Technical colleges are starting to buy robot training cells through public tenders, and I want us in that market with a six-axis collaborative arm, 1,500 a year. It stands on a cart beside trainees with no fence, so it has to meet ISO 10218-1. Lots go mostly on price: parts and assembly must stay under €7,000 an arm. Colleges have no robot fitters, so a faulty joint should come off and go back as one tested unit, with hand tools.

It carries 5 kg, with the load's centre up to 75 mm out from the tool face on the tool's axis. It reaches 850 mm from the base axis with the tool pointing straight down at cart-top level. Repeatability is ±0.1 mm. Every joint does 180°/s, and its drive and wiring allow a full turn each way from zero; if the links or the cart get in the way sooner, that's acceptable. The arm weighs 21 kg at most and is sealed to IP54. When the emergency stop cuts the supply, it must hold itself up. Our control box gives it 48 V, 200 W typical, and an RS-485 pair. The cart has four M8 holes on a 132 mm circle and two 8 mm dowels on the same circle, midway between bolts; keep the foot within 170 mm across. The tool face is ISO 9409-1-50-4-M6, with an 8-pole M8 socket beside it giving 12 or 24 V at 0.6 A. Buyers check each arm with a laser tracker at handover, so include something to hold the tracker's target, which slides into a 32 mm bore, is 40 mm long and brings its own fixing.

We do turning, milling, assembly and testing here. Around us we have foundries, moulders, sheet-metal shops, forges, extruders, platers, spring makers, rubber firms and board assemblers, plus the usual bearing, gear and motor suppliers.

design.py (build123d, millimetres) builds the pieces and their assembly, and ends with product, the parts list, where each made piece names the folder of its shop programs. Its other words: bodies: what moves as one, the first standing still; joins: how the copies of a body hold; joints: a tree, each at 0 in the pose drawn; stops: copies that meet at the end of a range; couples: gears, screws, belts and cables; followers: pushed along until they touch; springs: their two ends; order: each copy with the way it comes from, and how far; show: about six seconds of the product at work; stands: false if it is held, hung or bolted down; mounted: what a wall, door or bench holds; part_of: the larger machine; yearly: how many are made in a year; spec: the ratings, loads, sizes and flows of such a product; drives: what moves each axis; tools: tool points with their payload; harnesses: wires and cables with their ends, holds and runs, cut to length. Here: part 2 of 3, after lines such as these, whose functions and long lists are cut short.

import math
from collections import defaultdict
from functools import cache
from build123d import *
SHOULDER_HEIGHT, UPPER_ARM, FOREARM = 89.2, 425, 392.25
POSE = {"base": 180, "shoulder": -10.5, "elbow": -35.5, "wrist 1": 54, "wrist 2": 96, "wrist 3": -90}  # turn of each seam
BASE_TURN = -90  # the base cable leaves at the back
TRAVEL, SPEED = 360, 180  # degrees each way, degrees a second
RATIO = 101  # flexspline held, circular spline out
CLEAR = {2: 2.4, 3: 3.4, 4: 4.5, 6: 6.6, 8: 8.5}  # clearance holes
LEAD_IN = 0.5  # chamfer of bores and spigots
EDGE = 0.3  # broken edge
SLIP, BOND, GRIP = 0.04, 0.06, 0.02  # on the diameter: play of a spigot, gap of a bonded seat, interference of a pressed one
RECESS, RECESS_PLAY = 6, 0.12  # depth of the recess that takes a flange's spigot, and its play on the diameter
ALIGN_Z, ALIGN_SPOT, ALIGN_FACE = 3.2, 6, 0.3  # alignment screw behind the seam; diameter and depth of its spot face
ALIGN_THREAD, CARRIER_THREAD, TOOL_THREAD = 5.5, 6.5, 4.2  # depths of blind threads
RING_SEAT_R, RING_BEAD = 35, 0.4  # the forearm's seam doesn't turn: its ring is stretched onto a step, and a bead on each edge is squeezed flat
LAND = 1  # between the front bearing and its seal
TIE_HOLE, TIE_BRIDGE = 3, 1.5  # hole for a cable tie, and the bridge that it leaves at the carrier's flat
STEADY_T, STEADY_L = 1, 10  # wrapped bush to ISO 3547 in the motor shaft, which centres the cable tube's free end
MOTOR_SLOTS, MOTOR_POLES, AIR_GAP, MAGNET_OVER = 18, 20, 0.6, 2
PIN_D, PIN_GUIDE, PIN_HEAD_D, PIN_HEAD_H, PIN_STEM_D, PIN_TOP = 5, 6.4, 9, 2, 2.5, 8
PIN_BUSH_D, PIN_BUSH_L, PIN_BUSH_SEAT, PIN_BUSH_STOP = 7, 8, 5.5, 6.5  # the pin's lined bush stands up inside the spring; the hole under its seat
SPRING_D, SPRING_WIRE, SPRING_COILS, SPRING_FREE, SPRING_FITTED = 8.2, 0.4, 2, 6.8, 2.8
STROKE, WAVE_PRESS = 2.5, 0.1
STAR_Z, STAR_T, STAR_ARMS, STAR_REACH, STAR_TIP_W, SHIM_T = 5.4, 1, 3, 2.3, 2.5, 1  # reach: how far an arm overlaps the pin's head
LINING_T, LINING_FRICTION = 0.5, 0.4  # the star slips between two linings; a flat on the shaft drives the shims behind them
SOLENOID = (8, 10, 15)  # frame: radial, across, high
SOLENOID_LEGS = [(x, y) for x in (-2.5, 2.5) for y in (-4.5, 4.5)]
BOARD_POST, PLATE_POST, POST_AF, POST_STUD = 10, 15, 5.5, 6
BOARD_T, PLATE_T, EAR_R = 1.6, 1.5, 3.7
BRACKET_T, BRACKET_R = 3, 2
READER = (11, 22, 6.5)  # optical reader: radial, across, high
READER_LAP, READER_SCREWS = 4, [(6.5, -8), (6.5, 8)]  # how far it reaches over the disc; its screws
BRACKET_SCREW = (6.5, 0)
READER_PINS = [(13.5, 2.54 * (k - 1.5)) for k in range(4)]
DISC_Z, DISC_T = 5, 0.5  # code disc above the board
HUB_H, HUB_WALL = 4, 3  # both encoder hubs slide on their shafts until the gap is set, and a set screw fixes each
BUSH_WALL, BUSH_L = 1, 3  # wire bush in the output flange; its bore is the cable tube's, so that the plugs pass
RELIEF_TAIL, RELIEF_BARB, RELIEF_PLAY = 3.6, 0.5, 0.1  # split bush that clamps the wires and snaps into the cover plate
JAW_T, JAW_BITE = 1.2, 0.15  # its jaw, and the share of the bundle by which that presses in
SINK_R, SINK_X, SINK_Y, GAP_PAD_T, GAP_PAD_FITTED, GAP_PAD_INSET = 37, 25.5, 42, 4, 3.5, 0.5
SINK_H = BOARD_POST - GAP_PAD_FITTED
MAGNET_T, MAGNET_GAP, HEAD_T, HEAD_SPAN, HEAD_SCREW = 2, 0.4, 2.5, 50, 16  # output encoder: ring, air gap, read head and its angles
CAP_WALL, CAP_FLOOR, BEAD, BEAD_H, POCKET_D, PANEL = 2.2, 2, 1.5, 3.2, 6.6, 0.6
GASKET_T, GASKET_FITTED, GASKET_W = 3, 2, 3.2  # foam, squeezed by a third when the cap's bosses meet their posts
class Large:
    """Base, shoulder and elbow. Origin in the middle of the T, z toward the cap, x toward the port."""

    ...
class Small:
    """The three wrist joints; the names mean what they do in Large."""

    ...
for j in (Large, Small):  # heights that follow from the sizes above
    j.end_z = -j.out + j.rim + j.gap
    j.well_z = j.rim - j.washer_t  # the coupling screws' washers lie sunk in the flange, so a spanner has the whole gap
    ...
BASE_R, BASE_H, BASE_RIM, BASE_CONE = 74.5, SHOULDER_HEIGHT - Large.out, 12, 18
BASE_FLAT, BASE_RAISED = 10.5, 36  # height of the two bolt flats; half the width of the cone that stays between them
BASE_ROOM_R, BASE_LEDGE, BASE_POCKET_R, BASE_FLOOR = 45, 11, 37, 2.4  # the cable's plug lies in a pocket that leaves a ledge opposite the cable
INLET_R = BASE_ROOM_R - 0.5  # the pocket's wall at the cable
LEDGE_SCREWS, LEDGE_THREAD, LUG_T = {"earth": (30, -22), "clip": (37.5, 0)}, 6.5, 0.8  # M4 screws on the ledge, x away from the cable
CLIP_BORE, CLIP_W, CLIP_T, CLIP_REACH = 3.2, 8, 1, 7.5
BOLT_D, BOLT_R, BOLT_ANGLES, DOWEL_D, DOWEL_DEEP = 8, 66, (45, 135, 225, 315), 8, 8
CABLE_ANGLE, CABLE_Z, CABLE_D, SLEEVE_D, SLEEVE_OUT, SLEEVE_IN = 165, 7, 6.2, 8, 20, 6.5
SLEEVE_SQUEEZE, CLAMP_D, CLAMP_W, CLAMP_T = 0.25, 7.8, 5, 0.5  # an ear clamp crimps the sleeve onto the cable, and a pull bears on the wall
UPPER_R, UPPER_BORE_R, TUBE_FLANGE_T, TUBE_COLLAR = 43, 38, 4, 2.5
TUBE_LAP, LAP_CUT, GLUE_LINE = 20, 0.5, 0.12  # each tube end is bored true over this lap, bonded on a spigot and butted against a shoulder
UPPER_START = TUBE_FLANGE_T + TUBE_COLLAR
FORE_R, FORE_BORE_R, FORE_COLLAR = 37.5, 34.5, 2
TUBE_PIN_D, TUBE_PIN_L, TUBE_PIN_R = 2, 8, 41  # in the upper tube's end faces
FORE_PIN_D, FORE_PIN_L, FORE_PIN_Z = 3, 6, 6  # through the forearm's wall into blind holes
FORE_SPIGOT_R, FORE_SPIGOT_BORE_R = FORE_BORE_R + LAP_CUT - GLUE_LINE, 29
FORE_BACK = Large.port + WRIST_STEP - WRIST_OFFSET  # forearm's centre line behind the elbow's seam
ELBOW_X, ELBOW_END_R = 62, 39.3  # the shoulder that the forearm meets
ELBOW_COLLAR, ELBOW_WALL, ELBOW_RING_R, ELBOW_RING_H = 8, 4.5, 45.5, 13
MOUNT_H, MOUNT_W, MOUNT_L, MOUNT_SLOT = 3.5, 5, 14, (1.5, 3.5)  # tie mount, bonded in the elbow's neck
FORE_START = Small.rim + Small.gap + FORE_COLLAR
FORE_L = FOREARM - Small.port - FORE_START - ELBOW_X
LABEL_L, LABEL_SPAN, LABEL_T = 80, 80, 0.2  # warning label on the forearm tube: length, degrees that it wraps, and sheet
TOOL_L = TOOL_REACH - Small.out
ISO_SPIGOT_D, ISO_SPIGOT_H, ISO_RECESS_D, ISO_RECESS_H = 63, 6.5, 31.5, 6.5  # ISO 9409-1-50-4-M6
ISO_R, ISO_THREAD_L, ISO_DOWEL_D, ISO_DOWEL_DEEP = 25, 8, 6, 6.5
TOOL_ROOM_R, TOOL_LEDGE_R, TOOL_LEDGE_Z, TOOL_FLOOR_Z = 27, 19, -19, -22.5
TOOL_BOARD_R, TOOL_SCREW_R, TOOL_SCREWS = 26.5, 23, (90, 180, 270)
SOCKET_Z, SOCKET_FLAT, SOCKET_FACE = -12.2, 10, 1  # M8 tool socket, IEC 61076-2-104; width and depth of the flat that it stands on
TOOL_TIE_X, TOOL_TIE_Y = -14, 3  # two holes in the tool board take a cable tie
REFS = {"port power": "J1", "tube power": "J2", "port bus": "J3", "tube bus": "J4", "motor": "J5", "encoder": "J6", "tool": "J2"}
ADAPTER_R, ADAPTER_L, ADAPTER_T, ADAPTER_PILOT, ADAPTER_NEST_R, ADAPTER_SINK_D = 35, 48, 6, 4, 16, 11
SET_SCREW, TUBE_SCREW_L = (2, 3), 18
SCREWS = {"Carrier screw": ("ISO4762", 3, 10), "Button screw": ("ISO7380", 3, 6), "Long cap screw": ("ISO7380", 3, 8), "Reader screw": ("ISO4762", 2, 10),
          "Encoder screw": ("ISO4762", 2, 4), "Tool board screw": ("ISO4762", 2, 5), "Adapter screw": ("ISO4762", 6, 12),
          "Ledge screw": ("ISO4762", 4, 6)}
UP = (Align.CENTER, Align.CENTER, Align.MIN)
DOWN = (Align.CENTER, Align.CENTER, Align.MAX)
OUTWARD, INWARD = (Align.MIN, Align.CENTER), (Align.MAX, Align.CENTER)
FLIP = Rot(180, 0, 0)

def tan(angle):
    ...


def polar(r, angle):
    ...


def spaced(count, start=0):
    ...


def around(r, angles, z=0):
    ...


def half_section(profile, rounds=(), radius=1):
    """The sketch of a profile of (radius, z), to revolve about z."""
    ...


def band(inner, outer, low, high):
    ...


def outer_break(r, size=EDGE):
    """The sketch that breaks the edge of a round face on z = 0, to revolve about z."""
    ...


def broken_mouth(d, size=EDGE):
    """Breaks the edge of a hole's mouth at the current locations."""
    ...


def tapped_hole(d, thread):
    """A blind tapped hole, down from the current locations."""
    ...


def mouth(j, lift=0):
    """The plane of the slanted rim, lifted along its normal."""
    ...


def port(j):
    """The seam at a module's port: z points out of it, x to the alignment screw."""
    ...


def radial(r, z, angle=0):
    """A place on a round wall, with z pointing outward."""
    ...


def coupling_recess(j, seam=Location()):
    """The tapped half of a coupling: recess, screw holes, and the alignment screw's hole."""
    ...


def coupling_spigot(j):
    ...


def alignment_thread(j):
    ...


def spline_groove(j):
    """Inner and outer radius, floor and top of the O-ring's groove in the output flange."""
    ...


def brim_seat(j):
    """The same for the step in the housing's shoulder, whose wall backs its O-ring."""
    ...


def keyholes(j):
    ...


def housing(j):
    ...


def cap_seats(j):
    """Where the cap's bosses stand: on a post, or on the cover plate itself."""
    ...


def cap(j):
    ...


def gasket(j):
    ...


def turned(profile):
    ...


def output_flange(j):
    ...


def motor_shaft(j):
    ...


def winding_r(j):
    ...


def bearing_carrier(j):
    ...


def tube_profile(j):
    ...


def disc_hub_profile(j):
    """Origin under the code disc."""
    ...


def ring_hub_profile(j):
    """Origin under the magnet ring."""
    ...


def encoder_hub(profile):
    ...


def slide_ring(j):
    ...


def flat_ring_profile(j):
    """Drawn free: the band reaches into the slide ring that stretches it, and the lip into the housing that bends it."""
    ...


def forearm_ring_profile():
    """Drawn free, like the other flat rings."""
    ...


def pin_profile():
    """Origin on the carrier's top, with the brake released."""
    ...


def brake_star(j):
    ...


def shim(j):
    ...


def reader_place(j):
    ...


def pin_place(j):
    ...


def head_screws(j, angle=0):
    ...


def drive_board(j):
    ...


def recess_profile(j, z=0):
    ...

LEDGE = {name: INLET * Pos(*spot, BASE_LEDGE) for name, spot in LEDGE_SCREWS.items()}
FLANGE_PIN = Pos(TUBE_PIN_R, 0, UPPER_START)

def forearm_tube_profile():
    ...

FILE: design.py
FORE_PINS = [radial(FORE_R, z, 180) for z in (FORE_PIN_Z, FORE_L - FORE_PIN_Z)]
WRIST_PIN = Pos(0, 0, FORE_START) * FORE_PINS[0]


@cache
def make_forearm_tube():
    with BuildPart() as tube:
        revolve(half_section(forearm_tube_profile()), Axis.Z)
        with Locations(*FORE_PINS):
            Hole(FORE_PIN_D / 2, FORE_PIN_L)
    return tube.part


def forearm_flange_profile():
    bore, top = Small.hub_r - 5, FORE_START + TUBE_LAP
    return [(bore, -RECESS, 1), *coupling_spigot(Small), (Small.r, FORE_START, EDGE), (FORE_SPIGOT_R, FORE_START), (FORE_SPIGOT_R, top, 1),
            (FORE_SPIGOT_BORE_R, top, EDGE), (FORE_SPIGOT_BORE_R, FORE_START + 3), (bore, FORE_START + 3, 1)]


@cache
def make_forearm_flange():
    with BuildPart() as flange:
        revolve(half_section(forearm_flange_profile()), Axis.Z)
        revolve(half_section(band(Small.hub_r, Small.r + 1, Small.rim, Small.rim + Small.gap)), Axis.Z, mode=Mode.SUBTRACT)  # room for the screw heads
        revolve(half_section(band(RING_SEAT_R, Small.r + 1, Small.well_z, Small.rim)), Axis.Z, mode=Mode.SUBTRACT)  # step for the flat ring
        extrude(keyholes(Small), amount=RECESS + Small.rim, mode=Mode.SUBTRACT)
        alignment_thread(Small)
        with Locations(WRIST_PIN):
            Hole(FORE_PIN_D / 2, FORE_PIN_L)
    return flange.part


@cache
def elbow_bend(inset=0):
    """A reducing bend from the elbow's seam to the forearm, lofted through circles that fan about its throat."""
    r, end = Large.r - inset, ELBOW_END_R - inset
    with BuildPart() as bend:
        for angle in range(0, 91, 15):
            across, down = polar(1, angle)
            throat = Vector(ELBOW_X - (ELBOW_X - r) * across, 0, -ELBOW_COLLAR - (FORE_BACK - end - ELBOW_COLLAR) * down)
            heel = Vector(ELBOW_X - (ELBOW_X + r) * across, 0, -ELBOW_COLLAR - (FORE_BACK + end - ELBOW_COLLAR) * down)
            with BuildSketch(Plane((throat + heel) / 2, x_dir=throat - heel, z_dir=(throat - heel).cross(Vector(0, 1, 0)))):
                Circle((throat - heel).length / 2)
        loft()
        Cylinder(r, ELBOW_COLLAR, align=DOWN)
    return bend.part


ELBOW_END = radial(ELBOW_X, -FORE_BACK)
ELBOW_PIN = ELBOW_END * FORE_PINS[0]
ELBOW_MOUNT = ELBOW_END * Pos(math.sqrt(FORE_SPIGOT_BORE_R**2 - MOUNT_W**2 / 4), 0, MOUNT_L / 2 - 2)


@cache
def elbow_room():
    """The sand core's shape: the bend's inside, less the ring that takes the coupling screws and the neck that carries the spigot."""
    ring = [(ELBOW_RING_R, 1), (ELBOW_RING_R, -ELBOW_RING_H), (Large.r, -ELBOW_RING_H - 20), (Large.r, 1)]
    neck = [(FORE_SPIGOT_BORE_R, 1), (FORE_SPIGOT_BORE_R, -3), (Large.r, -20), (Large.r, 1)]
    with BuildPart() as room:
        add(elbow_bend(ELBOW_WALL))
        revolve(half_section(ring), Axis.Z, mode=Mode.SUBTRACT)
        revolve(ELBOW_END * half_section(neck), ELBOW_END.z_axis, mode=Mode.SUBTRACT)
        with Locations(ELBOW_END):  # the neck's bore runs on through the ring's foot
            Cylinder(FORE_SPIGOT_BORE_R, 15, align=DOWN)
    return room.part


@cache
def make_elbow_counterpart():
    spigot = [(FORE_SPIGOT_BORE_R, 0), (FORE_SPIGOT_R, 0), (FORE_SPIGOT_R, TUBE_LAP, 1), (FORE_SPIGOT_BORE_R, TUBE_LAP)]
    with BuildPart() as elbow:
        add(elbow_bend())
        add(elbow_room(), mode=Mode.SUBTRACT)
        revolve(ELBOW_END * half_section(spigot), ELBOW_END.z_axis)
        for end, r in ((Location(), Large.r), (ELBOW_END, ELBOW_END_R)):
            revolve(end * outer_break(r), end.z_axis, mode=Mode.SUBTRACT)
        coupling_recess(Large)
        with Locations(ELBOW_PIN):
            Hole(FORE_PIN_D / 2, FORE_PIN_L)
    return elbow.part


def tool_flange_profile():
    spigot = (ISO_SPIGOT_D - SLIP) / 2
    return [(0, ISO_RECESS_H - TOOL_L), (ISO_RECESS_D / 2, ISO_RECESS_H - TOOL_L), (ISO_RECESS_D / 2, -TOOL_L, LEAD_IN),
            (spigot, -TOOL_L, 1), (spigot, ISO_SPIGOT_H - TOOL_L),
            (Small.r, ISO_SPIGOT_H - TOOL_L, 1.5), *recess_profile(Small), (TOOL_ROOM_R, -RECESS, LEAD_IN), (TOOL_ROOM_R, TOOL_LEDGE_Z),
            (TOOL_LEDGE_R, TOOL_LEDGE_Z, EDGE),
            (TOOL_LEDGE_R, TOOL_FLOOR_Z), (0, TOOL_FLOOR_Z)]


@cache
def make_tool_flange():
    with BuildPart() as flange:
        revolve(half_section(tool_flange_profile()), Axis.Z)
        coupling_recess(Small)
        with Locations(*[at * FLIP for at in around(ISO_R, spaced(4, 45), -TOOL_L)]):
            tapped_hole(6, ISO_THREAD_L)
        with Locations((ISO_R, 0, -TOOL_L)):
            Cylinder(ISO_DOWEL_D / 2, ISO_DOWEL_DEEP, align=UP, mode=Mode.SUBTRACT)
            Cylinder(ISO_DOWEL_D / 2 - 0.1, ISO_DOWEL_DEEP + 1, align=UP, mode=Mode.SUBTRACT)
        with Locations(*around(TOOL_SCREW_R, TOOL_SCREWS, TOOL_LEDGE_Z)):
            tapped_hole(2, TOOL_THREAD)
        with Locations(radial(Small.r - SOCKET_FACE, SOCKET_Z)):
            Box(SOCKET_FLAT, Small.r, 2, align=UP, mode=Mode.SUBTRACT)
            Cylinder(4, Small.r - TOOL_ROOM_R + 1, align=DOWN, mode=Mode.SUBTRACT)  # M8 x 0.5
    return flange.part


TOOL_TIE_HOLES = [Pos(TOOL_TIE_X, side * TOOL_TIE_Y) for side in (1, -1)]


@cache
def make_tool_board():
    with BuildPart() as board:
        Cylinder(TOOL_BOARD_R, BOARD_T, align=UP)
        with Locations(*around(TOOL_SCREW_R, TOOL_SCREWS)):
            Hole(1.1)
        with Locations(*TOOL_TIE_HOLES):
            Hole(TIE_HOLE / 2)
    return board.part


def adapter_profile():
    """Origin on the tool face; the nest takes a measuring target"""
    pilot = (ISO_RECESS_D - SLIP) / 2
    return [(0, -ADAPTER_T), (ADAPTER_NEST_R, -ADAPTER_T), (ADAPTER_NEST_R, -ADAPTER_L, 1.5), (ADAPTER_R, -ADAPTER_L, 2), (ADAPTER_R, 0, 1), (pilot, 0),
            (pilot, ADAPTER_PILOT, LEAD_IN), (0, ADAPTER_PILOT)]


@cache
def make_target_adapter():
    with BuildPart() as adapter:
        revolve(half_section(adapter_profile()), Axis.Z)
        with Locations(*[at * FLIP for at in around(ISO_R, spaced(4, 45), -ADAPTER_L)]):
            CounterBoreHole(CLEAR[6] / 2, ADAPTER_SINK_D / 2, ADAPTER_L - ADAPTER_T)
            broken_mouth(ADAPTER_SINK_D)
    return adapter.part


# ---------------------------------------------------------------- bought: gear set, motor, bearings and seals
def flexspline(j):
    wall, skin = j.teeth_r - 0.9, j.gear_z - 0.8
    hat = [(wall, j.cam_z), (j.teeth_r - 0.05, j.cam_z), (j.teeth_r - 0.05, j.spline_z + j.spline_h), (wall + 0.5, j.spline_z + j.spline_h + 1),
           (wall + 0.5, skin - 0.5),
           (j.race_r + 1.5, skin - 0.5), (j.race_r + 1.5, j.gear_z - j.brim_t), (j.gear_r, j.gear_z - j.brim_t),
           (j.gear_r, j.gear_z, LEAD_IN), (j.race_r + 1.5, j.gear_z),
           (j.race_r + 1.5, skin), (wall, skin)]
    with BuildPart() as spline:
        revolve(half_section(hat), Axis.Z)
        with Locations(*around(j.gear_screw_r, j.gear_angles)):
            Hole(CLEAR[j.screw] / 2)
    return spline.part


def raceway(r, low, width):
    """A bearing's row of rollers or balls, as a vee on the radius r."""
    middle, half = low + width / 2, width / 6
    return [(r, middle - half), (r + half, middle), (r, middle + half)]


def outer_race(j):
    top = j.race_z + j.race_h
    with BuildPart() as race:
        revolve(half_section([(j.race_r, j.race_z), (j.gear_r, j.race_z, EDGE), (j.gear_r, top), (j.race_r, top),
                              *raceway(j.race_r, j.race_z, j.race_h)[::-1]]), Axis.Z)
        with Locations(*around(j.gear_screw_r, j.gear_angles)):
            Hole(CLEAR[j.screw] / 2)
    return race.part


def race_thread(j):
    return j.spline_screw_l - j.web_t - j.spline_h + 2


def inner_race(j):
    low, top, r = j.spline_z + j.spline_h, j.race_z + j.race_h - 0.5, j.race_r - 0.05
    with BuildPart() as race:
        revolve(half_section([(j.teeth_r + 1, low), (r, low, EDGE), *raceway(r, j.race_z, j.race_h), (r, top), (j.teeth_r + 1, top)]), Axis.Z)
        with Locations(*around(j.spline_screw_r, j.spline_angles, low)):
            Cylinder(j.screw / 2, race_thread(j), align=UP, mode=Mode.SUBTRACT)
    return race.part


def circular_spline(j):
    top = j.spline_z + j.spline_h
    with BuildPart() as spline:
        revolve(half_section([(j.teeth_r + 0.05, j.spline_z), (j.spline_r, j.spline_z, LEAD_IN), (j.spline_r, top), (j.teeth_r + 0.05, top)]), Axis.Z)
        with Locations(*around(j.spline_screw_r, j.spline_angles)):
            Hole(CLEAR[j.screw] / 2)
    return spline.part


def wave_generator(j):
    r, top = j.teeth_r - 1, j.spline_z + j.spline_h
    with BuildPart() as cam:
        revolve(half_section([(j.cam_d / 2, j.cam_z), (r, j.cam_z), (r, top), (j.cam_d / 2 + 3, top), (j.cam_d / 2 + 3, j.cam_top),
                              (j.cam_d / 2, j.cam_top, LEAD_IN)]), Axis.Z)
        for z in (j.cam_z, top - 1):  # between the races of the thin bearing
            revolve(half_section(band(0.8 * r, r - 0.8, z, z + 1)), Axis.Z, mode=Mode.SUBTRACT)
    return cam.part


def stator_stack(j):
    with BuildPart() as stack:
        revolve(half_section(band(j.stator_bore_r, j.stator_r, 0, j.stack_h)), Axis.Z)
        with PolarLocations(j.stator_bore_r, MOTOR_SLOTS, 180 / MOTOR_SLOTS):
            Box(2.4, 1.2, j.stack_h, align=UP, mode=Mode.SUBTRACT)  # slot mouths
    return stack.part


def stator_windings(j):
    inner, outer, top = j.stator_bore_r + 1.3, j.stator_r - j.stator_rim, j.stack_h + j.winding_h
    with BuildPart() as windings:
        for root, tip in ((0, -j.winding_h), (j.stack_h, top)):
            revolve(half_section([(inner, root), (outer, root), (outer, tip, 1.2), (inner, tip, 1.2)]), Axis.Z)
            with Locations(*around(winding_r(j), spaced(MOTOR_SLOTS, 180 / MOTOR_SLOTS), tip)):
                Box(outer - inner + 2, 1, 1.5 * j.winding_h, mode=Mode.SUBTRACT)  # between the coils
    return windings.part


def rotor(j):
    r = j.stator_bore_r - AIR_GAP
    with BuildPart() as ring:
        revolve(half_section([(j.rotor_bore_r, -MAGNET_OVER, LEAD_IN), (r, -MAGNET_OVER), (r, j.stack_h + MAGNET_OVER),
                              (j.rotor_bore_r, j.stack_h + MAGNET_OVER)]), Axis.Z)
        with PolarLocations(r, MOTOR_POLES):
            Box(r - j.rotor_bore_r, 0.5, 3 * j.stack_h, mode=Mode.SUBTRACT)  # between the magnets
    return ring.part


def bearing_inner(j):
    r = j.inner_ring_d / 2
    return turned([(j.journal_d / 2, 0, EDGE), (r, 0), *raceway(r, 0, j.bearing_w), (r, j.bearing_w), (j.journal_d / 2, j.bearing_w, EDGE)])


def bearing_outer(j):
    bore = j.inner_ring_d / 2 + 0.05
    return turned([(bore, 0), (j.bearing_d / 2, 0, EDGE), (j.bearing_d / 2, j.bearing_w, EDGE), (bore, j.bearing_w), *raceway(bore, 0, j.bearing_w)[::-1]])


def lip_seal(shaft, outside, width):
    """Its back lies on z = 0; the lip looks up, toward the grease."""
    r, case = shaft / 2, outside / 2
    return turned([(r + 0.8, 0), (case, 0, LEAD_IN), (case, width), (case - 1, width), (case - 1, 1), (r + 1.6, 1),
                   (r + 0.8, width - 0.3), (r, width - 0.5), (r, width - 1.2)])


def o_ring(bore, cord):
    with BuildPart() as ring:
        Torus((bore + cord) / 2, cord / 2)
    return ring.part


def wrapped_bush(bore, outside, length):
    return turned([(bore / 2, 0, 0.2), (outside / 2, 0, EDGE), (outside / 2, length, EDGE), (bore / 2, length, 0.2)])


def steady_bush(j):
    return wrapped_bush(j.tube_d, j.tube_d + 2 * STEADY_T, STEADY_L)


def wave_washer(outside, inside, sheet, high):
    """Drawn a little into the faces that it presses."""
    wave = (high + 2 * WAVE_PRESS - sheet) / 2
    rims = [Edge.make_spline([(*polar(d / 2, a), wave - WAVE_PRESS + polar(wave, 3 * a)[0]) for a in spaced(36)], periodic=True) for d in (inside, outside)]
    with BuildPart() as washer:
        extrude(Face.make_surface_from_curves(*rims), amount=sheet, dir=(0, 0, 1))
    return washer.part


def lining(j):
    return turned(band(j.brake_d / 2 + 0.1, j.shim_d / 2, 0, LINING_T))


def circlip(j):
    r = j.clip_groove_d / 2
    with BuildPart() as ring:
        with BuildSketch():
            with Locations((-0.2 * j.clip_back, 0)):
                Circle(r + 0.8 * j.clip_back)
            Rectangle(2 * r, 3 * j.clip_lug, align=OUTWARD)
            Circle(r + j.clip_lug, mode=Mode.INTERSECT)
            Circle(r, mode=Mode.SUBTRACT)
            Rectangle(2 * r, j.clip_lug, align=OUTWARD, mode=Mode.SUBTRACT)
            with Locations((r + 1.1, j.clip_lug), (r + 1.1, -j.clip_lug)):
                Circle(0.85, mode=Mode.SUBTRACT)  # for the pliers
        extrude(amount=j.clip_t)
    return ring.part


# ---------------------------------------------------------------- bought: encoders, solenoid, fittings and screws
@cache
def make_optical_reader():
    deep, wide, high = READER
    with BuildPart() as reader:
        with BuildSketch() as outline:
            Rectangle(deep, wide, align=OUTWARD)
            chamfer(outline.vertices().group_by(Axis.X)[0], 3.5)
        extrude(amount=high)
        with Locations((0, 0, DISC_Z - BRACKET_T + DISC_T / 2)):
            Box(2 * READER_LAP + 2, wide, DISC_T + 1, mode=Mode.SUBTRACT)  # the disc runs in this slot
        with Locations(*READER_SCREWS):
            Hole(CLEAR[2] / 2)
        with Locations(*[(x + 0.3, y, high - 1) for x, y in READER_PINS]):  # pins, bent down into the board
            Box(4, 0.6, 0.6, align=(Align.MAX, Align.CENTER, Align.MAX))
            Box(0.6, 0.6, high + BRACKET_T + BOARD_T, align=(Align.MAX, Align.CENTER, Align.MAX))
    return reader.part


def magnetic_reader(j):
    with BuildPart() as head:
        revolve(Rot(0, 0, -HEAD_SPAN / 2) * half_section(band(j.magnet_r - 4.5, j.magnet_r + 6.5, 0, HEAD_T)), Axis.Z, HEAD_SPAN)
        with Locations(*head_screws(j)):
            Hole(1)
    return head.part


@cache
def make_brake_solenoid():
    deep, wide, high = SOLENOID
    with BuildPart() as frame:
        Box(deep, wide, high, align=UP)
        with Locations((0, 0, 1)):
            Box(deep, wide - 2, high - 2, align=UP, mode=Mode.SUBTRACT)
            Cylinder(3.7, high - 2, align=UP)  # coil
        with Locations(*SOLENOID_LEGS):
            Cylinder(0.4, BOARD_T + 1, align=DOWN)
        Hole(0.8)
        with Locations((0, 0, 5)):
            Cylinder(1.8, high, align=UP, mode=Mode.SUBTRACT)
    return frame.part


@cache
def make_solenoid_plunger():
    """Drawn pulled in; the collar on its push rod meets the frame when it is let go."""
    tip = PIN_TOP - BOARD_POST - BOARD_T
    return turned([(0, tip), (1.25, tip), (1.25, -STROKE), (0.75, -STROKE), (0.75, 5), (1.75, 5), (1.75, SOLENOID[2] + 2, EDGE), (0, SOLENOID[2] + 2)])


def wire_bush(j):
    """Lines the output flange's bore, where the wires bend away."""
    bore = j.tube_d / 2 - 1
    r = bore + BUSH_WALL
    profile = [(bore, -BUSH_WALL), (r + 2, -BUSH_WALL), (r + 2, 0), (r, 0), (r, BUSH_L, EDGE), (bore, BUSH_L)]
    with BuildPart() as bush:
        revolve(half_section(profile, profile[:1], 1.5), Axis.Z)
    return bush.part


def strain_relief(j):
    """Origin under its head, drawn closed. The wires are laid in from the side, and a hinged jaw kinks them into a window; the tail's bore flares, and leaves them free to twist."""
    hole, flats, head, high, bundle = j.relief
    neck, catch = (hole - RELIEF_PLAY) / 2, -PLATE_T - RELIEF_PLAY / 2
    tail = [(0, -RELIEF_TAIL), (neck - RELIEF_BARB, -RELIEF_TAIL), (hole / 2 + RELIEF_BARB, catch), (neck, catch), (neck, 0), (0, 0)]
    with BuildPart() as bush:
        revolve(half_section(tail), Axis.Z)
        Box(flats - RELIEF_PLAY, head, head, mode=Mode.INTERSECT)
        Cylinder(head / 2, high, align=UP)
        fillet(bush.faces().sort_by(Axis.Z)[-1].edges(), 0.8)
        revolve(half_section([(0, -RELIEF_TAIL), (bundle, -RELIEF_TAIL), (bundle / 2, 0), (bundle / 2, high), (0, high)]), Axis.Z, mode=Mode.SUBTRACT)
        Box(head, bundle + RELIEF_PLAY, RELIEF_TAIL, align=DOWN, mode=Mode.SUBTRACT)  # lets the barbs spring in
        Box(head, bundle - RELIEF_PLAY, high, align=(*INWARD, Align.MIN), mode=Mode.SUBTRACT)
        with Locations((0, 0, high / 2)):
            Box(head, bundle - RELIEF_PLAY, high / 2, align=(*OUTWARD, Align.CENTER), mode=Mode.SUBTRACT)
        with BuildSketch(Plane.XY.offset((high - JAW_T) / 2)):  # the jaw's latch is left out
            with Locations(((JAW_BITE - 0.5) * bundle, EDGE)):
                Rectangle((head - bundle) / 2, bundle, align=INWARD)
        extrude(amount=JAW_T)
    return bush.part


@cache
def make_cable_sleeve():
    inside, r = BASE_ROOM_R - BASE_R - SLEEVE_IN, (SLEEVE_D + SLEEVE_SQUEEZE) / 2
    return turned([(CABLE_D / 2, inside), (r, inside, EDGE), (r, 0), (5.5, 0), (5.5, 4), (4, SLEEVE_OUT), (CABLE_D / 2, SLEEVE_OUT)])


@cache
def make_cable_clamp():
    with BuildPart() as clamp:
        with BuildSketch():
            for wall, mode in ((CLAMP_T, Mode.ADD), (0, Mode.SUBTRACT)):  # band and pinched ear
                Circle(CLAMP_D / 2 + wall, mode=mode)
                Rectangle(CLAMP_D / 2 + 2, 0.5 + 2 * wall, align=INWARD, mode=mode)
                with Locations((-CLAMP_D / 2 - 2.2, 0)):
                    SlotCenterToCenter(3, 1 + 2 * wall, rotation=90, mode=mode)
        extrude(amount=-CLAMP_W)
    return clamp.part


@cache
def make_wire_clip():
    """Origin under its screw; the loop lies along y."""
    with BuildPart() as clip:
        with BuildSketch(Plane.XZ):
            with Locations((-CLIP_REACH, 0)):
                Rectangle(CLIP_REACH + CLIP_W / 2, CLIP_T, align=(Align.MIN, Align.MIN))
                with Locations((0, CLIP_BORE / 2 + CLIP_T)):
                    Circle(CLIP_BORE / 2 + CLIP_T)
                    Circle(CLIP_BORE / 2, mode=Mode.SUBTRACT)
        extrude(amount=CLIP_W / 2, both=True)
        Hole(CLEAR[4] / 2)
    return clip.part


@cache
def make_tie_mount():
    """Its bonded face lies on x = 0; the wires run along z."""
    with BuildPart() as mount:
        with BuildSketch(Plane.XZ):
            with Locations((-MOUNT_H / 2, 0)):
                Rectangle(MOUNT_H, MOUNT_L)
                Rectangle(*MOUNT_SLOT, mode=Mode.SUBTRACT)
            chamfer(vertices().group_by(Axis.X)[0], 2)
        extrude(amount=MOUNT_W / 2, both=True)
    return mount.part


@cache
def make_warning_label():
    """Drawn wrapped on the forearm tube, whose axis is z."""
    with BuildPart() as label:
        revolve(Rot(0, 0, -LABEL_SPAN / 2) * half_section(band(FORE_R, FORE_R + LABEL_T, 0, LABEL_L)), Axis.Z, LABEL_SPAN)
    return label.part


@cache
def make_tool_socket():
    with BuildPart() as socket:
        revolve(half_section([(0, -8), (4, -8, EDGE), (4, 0), (4.8, 0), (4.8, 0.8, EDGE), (4, 0.8), (4, 7, EDGE), (3.1, 7), (3.1, 1), (0, 1)]), Axis.Z)
        with Locations((0, 0, 1), *around(2, spaced(7), 1)):
            Cylinder(0.3, 5, align=UP)
    return socket.part


def standoff(length):
    with BuildPart() as post:
        with BuildSketch():
            RegularPolygon(POST_AF / 2, 6, major_radius=False, rotation=30)
        extrude(amount=length)
        Cylinder(1.5, POST_STUD, align=DOWN)
        with Locations((0, 0, length)):
            Cylinder(1.5, post_thread(length), align=DOWN, mode=Mode.SUBTRACT)
    return post.part


def post_thread(length):
    return min(7, length - 1)


HEADS = {"ISO4762": {2: (3.8, 2, 1.5), 3: (5.5, 3, 2.5), 4: (7, 4, 3), 6: (10, 6, 5), 8: (13, 8, 6)}, "ISO7380": {3: (5.7, 1.65, 2)}}  # diameter, height, key


def socket_screw(standard, d, length):
    head, high, key = HEADS[standard][d]
    crown = [(head / 2, high, d / 12)] if standard == "ISO4762" else [(head / 2, 0.3), (0.4 * head, 0.65 * high), (0.25 * head, high)]
    with BuildPart() as screw:
        revolve(half_section([(0, -length), (d / 2, -length, 0.12 * d), (d / 2, 0), (head / 2, 0), *crown, (0, high)]), Axis.Z)
        with BuildSketch(Plane.XY.offset(high)):
            RegularPolygon(key / 2, 6, major_radius=False)
        extrude(amount=-0.6 * high, mode=Mode.SUBTRACT)
    return screw.part


def slotted_pin(d, length):
    with BuildPart() as pin:
        revolve(half_section([(0.3 * d, -length), (d / 2, -length, 0.1 * d), (d / 2, 0, 0.1 * d), (0.3 * d, 0)]), Axis.Z)
        with Locations((d / 2, 0)):
            Box(d, 0.4, 2 * length, mode=Mode.SUBTRACT)
    return pin.part


@cache
def make_set_screw():
    d, length = SET_SCREW
    with BuildPart() as screw:
        revolve(half_section([(0, -length), (d / 2, -length, 0.12 * d), (d / 2, 0), (0, 0)]), Axis.Z)
        with BuildSketch():
            RegularPolygon(0.45, 6, major_radius=False)
        extrude(amount=-1.2, mode=Mode.SUBTRACT)
    return screw.part


def coupling_screw(j):
    with BuildPart() as screw:
        revolve(half_section([(0, -j.shank_l), (j.screw / 2, -j.shank_l, LEAD_IN), (j.screw / 2, 0), (j.washer_d / 2, 0),
                              (j.washer_d / 2, j.washer_t), (0, j.washer_t)]), Axis.Z)
        with BuildSketch(Plane.XY.offset(j.washer_t)):
            RegularPolygon(j.screw_af / 2, 6, major_radius=False)
        extrude(amount=j.screw_head)
    return screw.part


# ---------------------------------------------------------------- the pieces that come in two sizes, or from a plain profile
@cache
def make_large_housing():
    return housing(Large)


@cache
def make_small_housing():
    return housing(Small)


@cache
def make_large_cap():
    return cap(Large)


@cache
def make_small_cap():
    return cap(Small)


@cache
def make_large_gasket():
    return gasket(Large)


@cache
def make_small_gasket():
    return gasket(Small)


@cache
def make_large_output_flange():
    return output_flange(Large)


@cache
def make_small_output_flange():
    return output_flange(Small)


@cache
def make_large_motor_shaft():
    return motor_shaft(Large)


@cache
def make_small_motor_shaft():
    return motor_shaft(Small)


@cache
def make_large_bearing_carrier():
    return bearing_carrier(Large)


@cache
def make_small_bearing_carrier():
    return bearing_carrier(Small)


@cache
def make_large_cable_tube():
    return turned(tube_profile(Large))


@cache
def make_small_cable_tube():
    return turned(tube_profile(Small))


@cache
def make_large_disc_hub():
    return encoder_hub(disc_hub_profile(Large))


@cache
def make_small_disc_hub():
    return encoder_hub(disc_hub_profile(Small))


@cache
def make_large_ring_hub():
    return encoder_hub(ring_hub_profile(Large))


@cache
def make_small_ring_hub():
    return encoder_hub(ring_hub_profile(Small))


@cache
def make_large_slide_ring():
    return slide_ring(Large)


@cache
def make_small_slide_ring():
    return slide_ring(Small)


@cache
def make_large_flat_ring():
    return turned(flat_ring_profile(Large))


@cache
def make_small_flat_ring():
    return turned(flat_ring_profile(Small))


@cache
def make_forearm_flat_ring():
    return turned(forearm_ring_profile())


@cache
def make_large_brake_star():
    return brake_star(Large)


@cache
def make_small_brake_star():
    return brake_star(Small)


@cache
def make_large_drive_board():
    return drive_board(Large)


@cache
def make_small_drive_board():
    return drive_board(Small)


@cache
def make_large_flexspline():
    return flexspline(Large)


@cache
def make_small_flexspline():
    return flexspline(Small)


@cache
def make_large_outer_race():
    return outer_race(Large)


@cache
def make_small_outer_race():
    return outer_race(Small)


@cache
def make_large_inner_race():
    return inner_race(Large)


@cache
def make_small_inner_race():
    return inner_race(Small)


@cache
def make_large_circular_spline():
    return circular_spline(Large)


@cache
def make_small_circular_spline():
    return circular_spline(Small)


@cache
def make_large_wave_generator():
    return wave_generator(Large)


@cache
def make_small_wave_generator():
    return wave_generator(Small)


@cache
def make_large_stator():
    return stator_stack(Large)


@cache
def make_small_stator():
    return stator_stack(Small)


@cache
def make_large_windings():
    return stator_windings(Large)


@cache
def make_small_windings():
    return stator_windings(Small)


@cache
def make_large_rotor():
    return rotor(Large)


@cache
def make_small_rotor():
    return rotor(Small)


@cache
def make_large_bearing_inner_ring():
    return bearing_inner(Large)


@cache
def make_small_bearing_inner_ring():
    return bearing_inner(Small)


@cache
def make_large_bearing_outer_ring():
    return bearing_outer(Large)


@cache
def make_small_bearing_outer_ring():
    return bearing_outer(Small)


@cache
def make_large_shaft_seal():
    return lip_seal(Large.track_d, Large.seal_d, Large.seal_w)


@cache
def make_small_shaft_seal():
    return lip_seal(Small.track_d, Small.seal_d, Small.seal_w)


@cache
def make_large_nose_seal():
    return lip_seal(Large.nose_d, Large.nose_seal_d, Large.seal_w)


@cache
def make_small_nose_seal():
    return lip_seal(Small.nose_d, Small.nose_seal_d, Small.seal_w)


@cache
def make_large_preload_washer():
    return wave_washer(*Large.preload)


@cache
def make_small_preload_washer():
    return wave_washer(*Small.preload)


@cache
def make_large_clutch_washer():
    return wave_washer(*Large.clutch)


@cache
def make_small_clutch_washer():
    return wave_washer(*Small.clutch)


@cache
def make_large_friction_shim():
    return shim(Large)


@cache
def make_small_friction_shim():
    return shim(Small)


@cache
def make_large_friction_lining():
    return lining(Large)


@cache
def make_small_friction_lining():
    return lining(Small)


@cache
def make_large_circlip():
    return circlip(Large)


@cache
def make_small_circlip():
    return circlip(Small)


@cache
def make_large_code_disc():
    return turned(band(Large.brake_d / 2 + 1, Large.disc_r, 0, DISC_T))


@cache
def make_small_code_disc():
    return turned(band(Small.brake_d / 2 + 1, Small.disc_r, 0, DISC_T))


@cache
def make_large_magnet_ring():
    return turned(band(Large.magnet_bore_r, Large.magnet_r, 0, MAGNET_T))


@cache
def make_small_magnet_ring():
    return turned(band(Small.magnet_bore_r, Small.magnet_r, 0, MAGNET_T))


@cache
def make_large_magnetic_reader():
    return magnetic_reader(Large)


@cache
def make_small_magnetic_reader():
    return magnetic_reader(Small)


@cache
def make_large_steady_bush():
    return steady_bush(Large)


@cache
def make_small_steady_bush():
    return steady_bush(Small)


@cache
def make_large_wire_bush():
    return wire_bush(Large)


@cache
def make_small_wire_bush():
    return wire_bush(Small)


@cache
def make_large_strain_relief():
    return strain_relief(Large)


@cache
def make_small_strain_relief():
    return strain_relief(Small)


@cache
def make_large_brim_seal():
    return o_ring(*Large.brim_ring)


@cache
def make_small_brim_seal():
    return o_ring(*Small.brim_ring)


@cache
def make_large_spline_seal():
    return o_ring(*Large.spline_ring)


@cache
def make_small_spline_seal():
    return o_ring(*Small.spline_ring)


@cache
def make_large_coupling_screw():
    return coupling_screw(Large)


@cache
def make_small_coupling_screw():
    return coupling_screw(Small)


@cache
def make_large_gear_screw():
    return socket_screw("ISO4762", Large.screw, Large.gear_screw_l)


@cache
def make_small_gear_screw():
    return socket_screw("ISO4762", Small.screw, Small.gear_screw_l)


@cache
def make_large_spline_screw():
    return socket_screw("ISO4762", Large.screw, Large.spline_screw_l)


@cache
def make_small_spline_screw():
    return socket_screw("ISO4762", Small.screw, Small.spline_screw_l)


@cache
def make_large_cap_post():
    return standoff(Large.cap_post)


@cache
def make_small_cap_post():
    return standoff(Small.cap_post)


@cache
def make_brake_pin():
    return turned(pin_profile())

@cache
def make_brake_spring():
    return turned(band(SPRING_D / 2 - SPRING_WIRE, SPRING_D / 2, 0, SPRING_FITTED))


@cache
def make_brake_bush():
    return wrapped_bush(PIN_D, PIN_BUSH_D, PIN_BUSH_L)


@cache
def make_spring_pin():
    return slotted_pin(FORE_PIN_D, FORE_PIN_L)


@cache
def make_tube_pin():
    return slotted_pin(TUBE_PIN_D, TUBE_PIN_L)


@cache
def make_board_post():
    return standoff(BOARD_POST)


@cache
def make_plate_post():
    return standoff(PLATE_POST)


@cache
def make_carrier_screw():
    return socket_screw(*SCREWS["Carrier screw"])


@cache
def make_button_screw():
    return socket_screw(*SCREWS["Button screw"])


@cache
def make_long_cap_screw():
    return socket_screw(*SCREWS["Long cap screw"])


@cache
def make_reader_screw():
    return socket_screw(*SCREWS["Reader screw"])


@cache
def make_encoder_screw():
    return socket_screw(*SCREWS["Encoder screw"])


@cache
def make_tool_board_screw():
    return socket_screw(*SCREWS["Tool board screw"])


@cache
def make_tube_screw():
    """Origin under its captive washer."""
    with BuildPart() as screw:
        Cylinder(Large.washer_d / 2, Large.washer_t, align=UP)
        add(Pos(0, 0, Large.washer_t) * socket_screw("ISO4762", Large.screw, TUBE_SCREW_L))
    return screw.part


@cache
def make_ledge_screw():
    return socket_screw(*SCREWS["Ledge screw"])


@cache
def make_base_bolt():
    return socket_screw("ISO4762", BOLT_D, BASE_FLAT)  # drawn down to the mounting face, without its thread in the cart


@cache
def make_adapter_screw():
    return socket_screw(*SCREWS["Adapter screw"])


# ---------------------------------------------------------------- the chain of seams, from the base to the tool
seam, module = {}, {}  # a seam's z points from the tapped side into the module whose output flange lies there
seam["base"] = Rot(0, 0, BASE_TURN) * Pos(0, 0, BASE_H)
module["base"] = seam["base"] * Rot(0, 0, POSE["base"]) * Pos(0, 0, Large.out)
seam["shoulder"] = module["base"] * port(Large)
module["shoulder"] = seam["shoulder"] * Rot(0, 0, POSE["shoulder"]) * Pos(0, 0, Large.out)
seam["tube foot"] = module["shoulder"] * port(Large)
seam["tube head"] = seam["tube foot"] * Pos(0, 0, UPPER_ARM - 2 * Large.port) * FLIP
module["elbow"] = seam["tube head"] * port(Large).inverse()
seam["elbow"] = module["elbow"] * Pos(0, 0, -Large.out) * Rot(0, 0, POSE["elbow"])
module["wrist 1"] = seam["elbow"] * Pos(FOREARM, 0, -FORE_BACK) * Rot(0, 180, 0)
seam["forearm"] = module["wrist 1"] * port(Small)
for axis, following in (("wrist 1", "wrist 2"), ("wrist 2", "wrist 3"), ("wrist 3", None)):
    seam[axis] = module[axis] * Pos(0, 0, -Small.out) * Rot(0, 0, POSE[axis])
    if following:
        module[following] = seam[axis] * port(Small).inverse()
BASE = Rot(0, 0, BASE_TURN)
CABLE_EXIT = BASE * radial(BASE_R, CABLE_Z, CABLE_ANGLE)
TOOL_FACE = seam["wrist 3"] * Pos(0, 0, -TOOL_L)
TOOL_SOCKET = seam["wrist 3"] * radial(Small.r - SOCKET_FACE, SOCKET_Z)

# axis: size, the link of its housing, the link of its output
AXES = {"base": (Large, "column", "base"), "shoulder": (Large, "upper arm", "column"), "elbow": (Large, "upper arm", "forearm"),
        "wrist 1": (Small, "forearm", "inner wrist"), "wrist 2": (Small, "inner wrist", "outer wrist"), "wrist 3": (Small, "outer wrist", "tool")}
LINKS = ["base", "column", "upper arm", "forearm", "inner wrist", "outer wrist", "tool"]

places, bodies = defaultdict(list), defaultdict(list, {link: [] for link in LINKS})
joins, joints, couples, drives, followers, springs, stops = [], [], [], [], [], [], []
fitted = defaultdict(dict)  # for each axis, the copies that its wires and its later steps refer to


def point(at, x=0, y=0, z=0):
    return [round(v, 4) for v in (at * Pos(x, y, z)).position]


def way(at, x=0, y=0, z=1):
    return [round(v, 6) for v in (at * Pos(x, y, z)).position - at.position]


def place(piece, body, *locations):
    """Adds copies of a piece to a body, and gives their names."""
    names = [f"{piece}-{len(places[piece]) + k + 1}" for k in range(len(locations))]
    places[piece] += locations
    bodies[body] += names
    return names


def put(copies, at, travel=30):
    """A step of assembly along the z of a place; a negative travel comes from below."""
    return {"put": copies, "from": way(at, z=math.copysign(1, travel)), "travel": abs(travel)}


def group(name, first, *steps):
    return {"group": name, "steps": [{"put": first}, *steps]}


def join(first, second, how):
    joins.append([first[0], second[0], how])


def drive_train(axis):
    """Housing, motor, gear and output flange of one module, and their steps of assembly."""
    (j, fixed, output), at, spinning = AXES[axis], module[axis], f"{axis} rotor"

    def part(piece, body, z=0, turn=Location()):
        return place(f"{j.name} {piece}", body, at * Pos(0, 0, z) * turn)

    case, shaft, flange = part("housing", fixed), part("motor shaft", spinning), place(f"{j.name} output flange", output, seam[axis])
    front = part("bearing outer ring", fixed, j.front_z) + part("bearing inner ring", spinning, j.front_z)
    rear = part("bearing outer ring", fixed, j.rear_z) + part("bearing inner ring", spinning, j.rear_z)
    seal = part("shaft seal", fixed, j.front_z - LAND, FLIP)
    stator, magnets = part("stator", fixed, j.stack_z) + part("windings", fixed, j.stack_z), part("rotor", spinning, j.stack_z)
    turning = seam[axis] * Pos(0, 0, j.out)
    gear = part("wave generator", spinning) + part("flexspline", fixed) + part("outer race", fixed)
    gear += place(f"{j.name} inner race", output, turning) + place(f"{j.name} circular spline", output, turning)
    nose = place(f"{j.name} nose seal", output, turning * Pos(0, 0, j.spline_z - j.seal_w))
    tube = place(f"{j.name} cable tube", output, turning * Pos(0, 0, j.tube_z))
    liner = place(f"{j.name} wire bush", output, turning * Pos(0, 0, j.bush_z))
    brim_seal = part("brim seal", fixed, sum(brim_seat(j)[2:]) / 2)
    spline_seal = place(f"{j.name} spline seal", output, seam[axis] * Pos(0, 0, sum(spline_groove(j)[2:]) / 2))
    carrier, steady = part("bearing carrier", fixed), part("steady bush", spinning, j.shaft_top - STEADY_L)
    guide = place("Brake bush", fixed, at * Pos(0, 0, j.deck_z - PIN_BUSH_SEAT) * pin_place(j))
    for pair in ((seal, case), (front[1:], shaft), (rear[1:], shaft), (gear, shaft), (steady, shaft), (nose, flange), (tube, flange), (guide, carrier)):
        join(*pair, "press")
    for pair in ((front, case), (stator, case), (magnets, shaft), (liner, flange)):  # the front bearing takes the cam's thrust, warm too
        join(*pair, "glue")
    parent, child = sorted((fixed, output), key=LINKS.index)
    hinge = {"type": "hinge", "at": point(at), "axis": way(at)}
    joints.append({"name": axis, "on": parent, "moves": child, "range": [-TRAVEL, TRAVEL], **hinge})
    joints.append({"name": spinning, "on": fixed, "moves": spinning, **hinge})
    couples.append({"follows": spinning, "drive": axis, "ratio": RATIO if child == output else -RATIO,
                    "between": [gear[0], gear[-1] if child == output else gear[1]], "unit": True})
    drives.append({"joint": axis, "by": [stator[0], magnets[0]], "rated": j.rated, "peak": j.peak, "speed": SPEED, "brake": True})
    fitted[axis].update(shaft=shaft, windings=stator[1:], carrier=carrier)
    return [
        {"put": case}, put(stator, at, 80),
        group(spinning, shaft, put(steady, at), put(magnets, at, 60), put(front, at, -50), put(rear, at, 35)),  # both bearings are pressed on by their inner rings
        put([f"@{spinning}"], at, 130), put(seal, at, -40),
        put(part("preload washer", fixed, j.rear_z + j.bearing_w), at, 50), group(f"{axis} carrier", carrier, put(guide, at, 10)), put([f"@{axis} carrier"], at, 55),
        put(place("Carrier screw", fixed, *[at * p for p in around(j.carrier_screw_r, j.carrier_screws, j.deck_z)]), at, 55),
        put(brim_seal, at, -45), put(gear, at, -45),  # grease holds both O-rings in their seats
        put(place(f"{j.name} gear screw", fixed, *[at * p * FLIP for p in around(j.gear_screw_r, j.gear_angles, j.race_z)]), at, -50),
        group(f"{axis} output", flange, put(tube, at), put(nose, at, 115), put(spline_seal, at, 115), put(liner, at, -15)), put([f"@{axis} output"], at, -115),
        put(place(f"{j.name} spline screw", output, *[turning * p * FLIP
                                                      for p in around(j.spline_screw_r, j.spline_angles, j.spline_z - j.web_t)]), at, -40),
    ]


def brake_and_board(axis):
    """Brake, drive board, both encoders and the cover plate of one module, and their steps of assembly."""
    (j, fixed, output), at, spinning = AXES[axis], module[axis], f"{axis} rotor"

    def part(piece, body, z=0, turn=Location()):
        return place(f"{j.name} {piece}", body, at * Pos(0, 0, z) * turn)

    def set_screw(body, shaft_d, z):
        seat = at * radial(shaft_d / 2 + SET_SCREW[1], z - HUB_H / 2, j.key_angle)
        return put(place("Set screw", body, seat), seat, 8)

    on_deck, on_board, on_plate = (at * Pos(0, 0, z) for z in (j.deck_z, j.board_top, j.plate_z + PLATE_T))
    latch, stand, star_z = on_deck * pin_place(j), on_board * reader_place(j), j.deck_z + STAR_Z
    spring, pin = place("Brake spring", fixed, latch), place("Brake pin", f"{axis} brake pin", latch)
    solenoid = place("Brake solenoid", fixed, on_board * pin_place(j)) + place("Solenoid plunger", f"{axis} plunger", on_board * pin_place(j))
    clutch = [part("friction shim", spinning, j.clutch_z), part("friction lining", spinning, star_z - LINING_T),
              part("brake star", f"{axis} star", star_z, Rot(0, 0, j.pin_angle + 180 / STAR_ARMS)),
              part("friction lining", spinning, star_z + STAR_T), part("friction shim", spinning, star_z + STAR_T + LINING_T),
              *(part("clutch washer", spinning, star_z + STAR_T + LINING_T + SHIM_T + k * j.clutch[2]) for k in range(j.clutch_washers)),
              part("friction shim", spinning, j.clip_z - SHIM_T), part("circlip", spinning, j.clip_z)]
    board, bracket = part("drive board", fixed, j.board_z), place("Reader bracket", fixed, stand)
    reader, to_key = place("Optical reader", fixed, stand * Pos(0, 0, BRACKET_T)), Rot(0, 0, j.key_angle)
    disc_hub, disc = part("disc hub", spinning, j.disc_z, to_key), part("code disc", spinning, j.disc_z)
    ring_hub, ring = part("ring hub", output, j.magnet_z, to_key), part("magnet ring", output, j.magnet_z)
    plate, bush = part("cover plate", fixed, j.plate_z), part("strain relief", fixed, j.plate_z + PLATE_T)
    pads = [place("Gap pad", fixed, on_deck * Rot(0, 0, angle) * Pos(0, 0, SINK_H + (GAP_PAD_FITTED - GAP_PAD_T) / 2)) for angle in j.sinks]
    head = part("magnetic reader", fixed, j.plate_z - HEAD_T, Rot(0, 0, j.head_angle))
    for pad in pads:
        join(pad, fitted[axis]["carrier"], "glue")  # by its adhesive face
    join(bush, plate, "snap")
    join(disc, disc_hub, "glue")
    join(ring, ring_hub, "glue")
    join(solenoid, board, "solder")
    join(reader, board, "solder")
    join(clutch[-1], fitted[axis]["shaft"], "snap")  # spread with pliers, and let go into its groove
    joints.append({"name": f"{axis} slip clutch", "type": "hinge", "on": spinning, "moves": f"{axis} star", "at": point(at),
                   "axis": way(at), "holds_by": clutch[3] + clutch[2]})
    slide = {"type": "slide", "on": fixed, "at": point(latch), "axis": way(at), "range": [0, STROKE]}
    # Drawn released. The coil holds the plunger only while it has current; without, the spring sets the brake
    joints.append({"name": f"{axis} brake", "moves": f"{axis} plunger", "holds_by": solenoid, **slide})
    joints.append({"name": f"{axis} brake pin", "moves": f"{axis} brake pin", **slide})
    followers.append({"joint": f"{axis} brake pin", "between": [pin[0], solenoid[1]], "toward": 1})
    springs.append({"copy": spring[0], "from": [fixed, point(latch)], "to": [f"{axis} brake pin", point(latch, z=SPRING_FITTED)]})
    stops.extend({"joint": f"{axis} brake", "at": end, "between": solenoid[::-1]} for end in (0, STROKE))
    fitted[axis].update(board=board, bush=bush, head=head)
    return [
        put(spring, at, 45), put(pin, at, 50), *[put(ring, at, 40) for ring in clutch], *[put(pad, at, 40) for pad in pads],
        put(place("Board post", fixed, *[on_deck * p for p in around(j.post_r, j.posts)]), at, 50),
        group(f"{axis} board", board, put(solenoid, at), put(bracket, at),
              put(place("Encoder screw", fixed, stand * Pos(*BRACKET_SCREW, -BOARD_T) * FLIP), at, -15), put(reader, at),
              put(place("Reader screw", fixed, *[stand * Pos(*p, BRACKET_T + READER[2]) for p in READER_SCREWS]), at)),
        group(f"{axis} disc", disc_hub, put(disc, at)),
        put([f"@{axis} board", f"@{axis} disc"], at, 40), set_screw(spinning, j.brake_d - SLIP, j.disc_z),  # lowered together, the disc in the reader's slot
        group(f"{axis} ring", ring_hub, put(ring, at)), put([f"@{axis} ring"], at), set_screw(output, j.ground_d, j.magnet_z),
        put(place("Plate post", fixed, *[on_board * p for p in around(j.post_r, j.posts)]), at, 40),
        group(f"{axis} cover", plate, put(head, at, -15),
              put(place("Encoder screw", fixed, *[on_plate * p for p in head_screws(j, j.head_angle)]), at)),
        put([f"@{axis} cover"], at), put(place(f"{j.name} cap post", fixed, *[on_plate * p for p in around(j.post_r, j.cap_posts)]), at),
    ]


def preset_screws(j, body, at, seat=None):
    return put(place(f"{j.name} coupling screw", body, *[at * p for p in around(j.screw_r, j.screw_angles, seat or j.well_z)]), at)


def alignment_screw(j, body, at):
    seat = at * radial(j.r - ALIGN_FACE, -ALIGN_Z)
    return put(place("Button screw", body, seat), seat, 10)


def bayonet(unit, j, body, at, side):
    """A unit goes over the preset screws, or with them through the keyholes (side -1), is twisted home and tightened."""
    twist = {"at": point(at), "axis": way(at), "angle": -side * j.twist}
    return [{**put([unit], at, 30 * side), "turn": twist}, alignment_screw(j, body, at)]


def seam_ring(piece, body, at):
    return {"put": place(piece, body, at), "in_place": "opened"}  # parked on the barrel, then slid into the gap


def turning_seam(unit, axis, side):
    """Two rings close the coupling's gap. The wires' plugs have come up the cable tube and are plugged in; then the strain relief is shut round the wires, and snapped in."""
    (j, _, body), at = AXES[axis], seam[axis]
    rings = [seam_ring(f"{j.name} {piece}", body, at * Pos(0, 0, z)) for piece, z in (("slide ring", j.well_z), ("flat ring", j.rim))]
    fitted[axis].update(ring=rings[-1]["put"])
    return [*bayonet(unit, j, body, at, side), *rings, put(fitted[axis]["bush"], module[axis], 15)]


def tube_screws(at):
    seats = [at * p for p in around(Large.screw_r, Large.screw_angles, TUBE_FLANGE_T)]
    return [{"put": place("Tube screw", "upper arm", seat), "path": [way(seat, z=60), way(seat, x=200, z=0)]} for seat in seats]


def close_cap(axis):
    (j, fixed, _), at = AXES[axis], module[axis]
    rim = at * mouth(j, (GASKET_FITTED - GASKET_T) / 2).location * Pos(GASKET_FITTED / 2 * tan(j.slant), 0)
    screws = [place("Button screw" if angle in j.cap_posts else "Long cap screw", fixed, at * seat * Pos(0, 0, CAP_FLOOR))[0]
              for angle, seat in zip(j.posts, cap_seats(j))]
    return [put(place(f"{j.name} gasket", fixed, rim), at, 55), put(place(f"{j.name} cap", fixed, at), at, 55), put(screws, at)]


modules = {axis: {"group": f"{axis} joint", "steps": drive_train(axis) + brake_and_board(axis)} for axis in AXES}
for axis, seat in (("wrist 1", Small.rim), ("wrist 2", None), ("wrist 3", None)):  # the forearm's seam doesn't turn, and its washers aren't sunk
    modules[axis]["steps"].append(preset_screws(Small, AXES[axis][1], module[axis] * port(Small), seat))

base, sleeve = place("Base plate", "base", BASE), place("Cable sleeve", "base", CABLE_EXIT)
clamp = place("Cable clamp", "base", CABLE_EXIT * Pos(0, 0, INLET_R - BASE_R - 0.3))
wire_clip = place("Wire clip", "base", BASE * LEDGE["clip"])
ledge_screws = place("Ledge screw", "base", BASE * LEDGE["earth"] * Pos(0, 0, LUG_T), BASE * LEDGE["clip"] * Pos(0, 0, CLIP_T))
base_bolts = place("Base bolt", "base", *[BASE * p for p in around(BOLT_R, BOLT_ANGLES, BASE_FLAT)])
tube_foot, tube_head = (place("Tube flange", "upper arm", seam[end]) for end in ("tube foot", "tube head"))
foot_pin, head_pin = (place("Tube pin", "upper arm", seam[end] * FLANGE_PIN * Pos(0, 0, TUBE_PIN_L / 2)) for end in ("tube foot", "tube head"))
upper_tube = place("Upper tube", "upper arm", seam["tube foot"] * Pos(0, 0, UPPER_START))
counterpart, tie_mount = place("Elbow counterpart", "forearm", seam["elbow"]), place("Tie mount", "forearm", seam["elbow"] * ELBOW_MOUNT)
fore_tube, fore_flange = place("Forearm tube", "forearm", seam["forearm"] * Pos(0, 0, FORE_START)), place("Forearm flange", "forearm", seam["forearm"])
fore_pins = [seam["forearm"] * Pos(0, 0, FORE_START) * at for at in FORE_PINS]
wrist_pin, elbow_pin = (place("Spring pin", "forearm", at) for at in fore_pins)
warning = place("Warning label", "forearm", seam["forearm"] * Pos(0, 0, FORE_START + (FORE_L - LABEL_L) / 2))  # on the side away from the upper arm
tool, tool_socket = place("Tool flange", "tool", seam["wrist 3"]), place("Tool socket", "tool", TOOL_SOCKET)
tool_board = place("Tool board", "tool", seam["wrist 3"] * Pos(0, 0, TOOL_LEDGE_Z))
tool_screws = place("Tool board screw", "tool", *[seam["wrist 3"] * p for p in around(TOOL_SCREW_R, TOOL_SCREWS, TOOL_LEDGE_Z + BOARD_T)])
join(sleeve, base, "press")
join(clamp, sleeve, "crimp")
for pair in ((wrist_pin, fore_tube), (elbow_pin, fore_tube), (foot_pin, tube_foot), (head_pin, tube_head)):
    join(*pair, "press")
for pair in ((tube_foot, upper_tube), (tube_head, upper_tube), (fore_tube, counterpart), (fore_flange, fore_tube), (tie_mount, counterpart), (warning, fore_tube)):
    join(*pair, "glue")

order = [
    {"put": base}, put(base_bolts, BASE, 40), put(sleeve, CABLE_EXIT, 45), put(clamp, CABLE_EXIT, -15), put(wire_clip, BASE), put(ledge_screws, BASE),
    preset_screws(Large, "base", seam["base"]),
    modules["base"], *turning_seam("@base joint", "base", 1), preset_screws(Large, "column", seam["shoulder"]),
    modules["shoulder"], *turning_seam("@shoulder joint", "shoulder", 1),
    group("upper tube", tube_foot, put(foot_pin, seam["tube foot"]), put(upper_tube, seam["tube foot"]),
          group("tube head", tube_head, put(head_pin, seam["tube head"])), put(["@tube head"], seam["tube foot"])),
    put(["@upper tube"], seam["tube foot"]), alignment_screw(Large, "upper arm", seam["tube foot"]), *tube_screws(seam["tube foot"]),
    modules["elbow"], put(["@elbow joint"], seam["tube foot"]), alignment_screw(Large, "upper arm", seam["tube head"]), *tube_screws(seam["tube head"]),
    group("lower arm", counterpart, put(tie_mount, seam["forearm"], -30), put(fore_tube, seam["forearm"], -30), put(fore_flange, seam["forearm"], -30),
          put(wrist_pin, fore_pins[0], 10), put(elbow_pin, fore_pins[1], 10), put(warning, seam["forearm"] * radial(FORE_R, 0)), preset_screws(Large, "forearm", seam["elbow"]),
          modules["wrist 1"], *bayonet("@wrist 1 joint", Small, "forearm", seam["forearm"], -1),
          seam_ring("Forearm flat ring", "forearm", seam["forearm"] * Pos(0, 0, Small.well_z))),
    *turning_seam("@lower arm", "elbow", -1),
    modules["wrist 2"], *turning_seam("@wrist 2 joint", "wrist 1", -1),
    modules["wrist 3"], *turning_seam("@wrist 3 joint", "wrist 2", -1),
    group("tool end", tool, put(tool_board, TOOL_FACE), put(tool_screws, TOOL_FACE), put(tool_socket, TOOL_SOCKET), preset_screws(Small, "tool", seam["wrist 3"])),
    *turning_seam("@tool end", "wrist 3", -1),
    *[step for axis in AXES for step in close_cap(axis)],
    put(place("Target adapter", "tool", TOOL_FACE), TOOL_FACE, -20),
    put(place("Adapter screw", "tool", *[TOOL_FACE * p * FLIP for p in around(ISO_R, spaced(4, 45), -ADAPTER_T)]), TOOL_FACE, -60),
]

# ---------------------------------------------------------------- wiring
# Supply: 48 V from the control box, 4.2 A typical and 12 A at the peak, and an RS-485 pair; both pass from board to board.
# An SM712 array at every bus socket clamps both lines of the pair to ground, from -7 to 12 V.
# In the cable tubes the wires lie loose side by side, so that each twists by itself; the runs that don't turn are twisted together, the bus pair up to its plugs.
# They are thin enough to take a whole turn on the straight stretch alone: 122 mm ask 2940 degrees a metre of AWG22, which bears 2990,
# and the wrists' 99 mm ask 3640 of AWG26, which bears 3950; the loop beyond takes a third of that off them.
# Earth: the cable's green-yellow core and its screen share a lug in the base plate. The couplings' faces and threads are masked, and carry the bond on.
# A slow fuse on each drive board lies between J2 and the board's own rail. Behind the large boards' 8 A lie only paired AWG22 wires (2 x 5 A) and pins (2 x 6 A),
# up to the rail of wrist 1; behind the small boards' 2 A lie AWG26 wires (2.5 A), and plugs of 2 A or more.
# Each drive board makes 12 V (0.6 A: gate drivers) from the 48 V, and from that 3.3 V (0.6 A: processor, transceiver, encoders).
# Motors: three half bridges on the joint's own board, by the blue, green and yellow leads to J5; 11 A (16 A peak) large, 2.2 A (4.6 A peak) small.
# They are wound for 0.135 and 0.085 N m an ampere, so full speed, 3030 rpm, asks 35 and 22 V.
# Brakes: the solenoid is soldered to its board (J8); Q7, with 12 V on its gate, pulls it in with 48 V for 0.1 s, and holds it by pulses that average 12 V.
# Motor encoders: soldered (J7). Output encoders: four leads to J6.
# Tool: the tool board makes 12 or 24 V at 0.6 A, off until it is chosen, and serves the M8 socket by eight leads to J2.
# Stop: the pendant's button goes to the control box, which slows the arm into its braking resistor and cuts the 48 V.
# On each board a comparator resets the processor when the rail leaves 40 to 55 V: the bridge opens and the brake falls in until the box starts it anew.
# A coasting motor gives 35 V at most, so it can neither hold a brake off nor raise the rail; the slip clutches take the arm's energy.
PLUG_H = {"MR30": 19, "VH3": 16.5, "Nano4": 16, "Nano4 row": 16, "Nano2": 16, "PH2": 8.5, "GH2": 8, "SH4": 7}  # where the wires leave a plug, above the board
TIE_OFF = 1.8  # from a tied bundle's middle to the face that it lies on
ARM_WIRE, WRIST_WIRE, BUS_WIRE = ("AWG22", 2), ("AWG26", 1), "AWG26"  # gauge, and wires a pole
harnesses = []


def plug(axis, name, **more):
    return {"board": fitted[axis]["board"][0], "ref": REFS[name], **more}
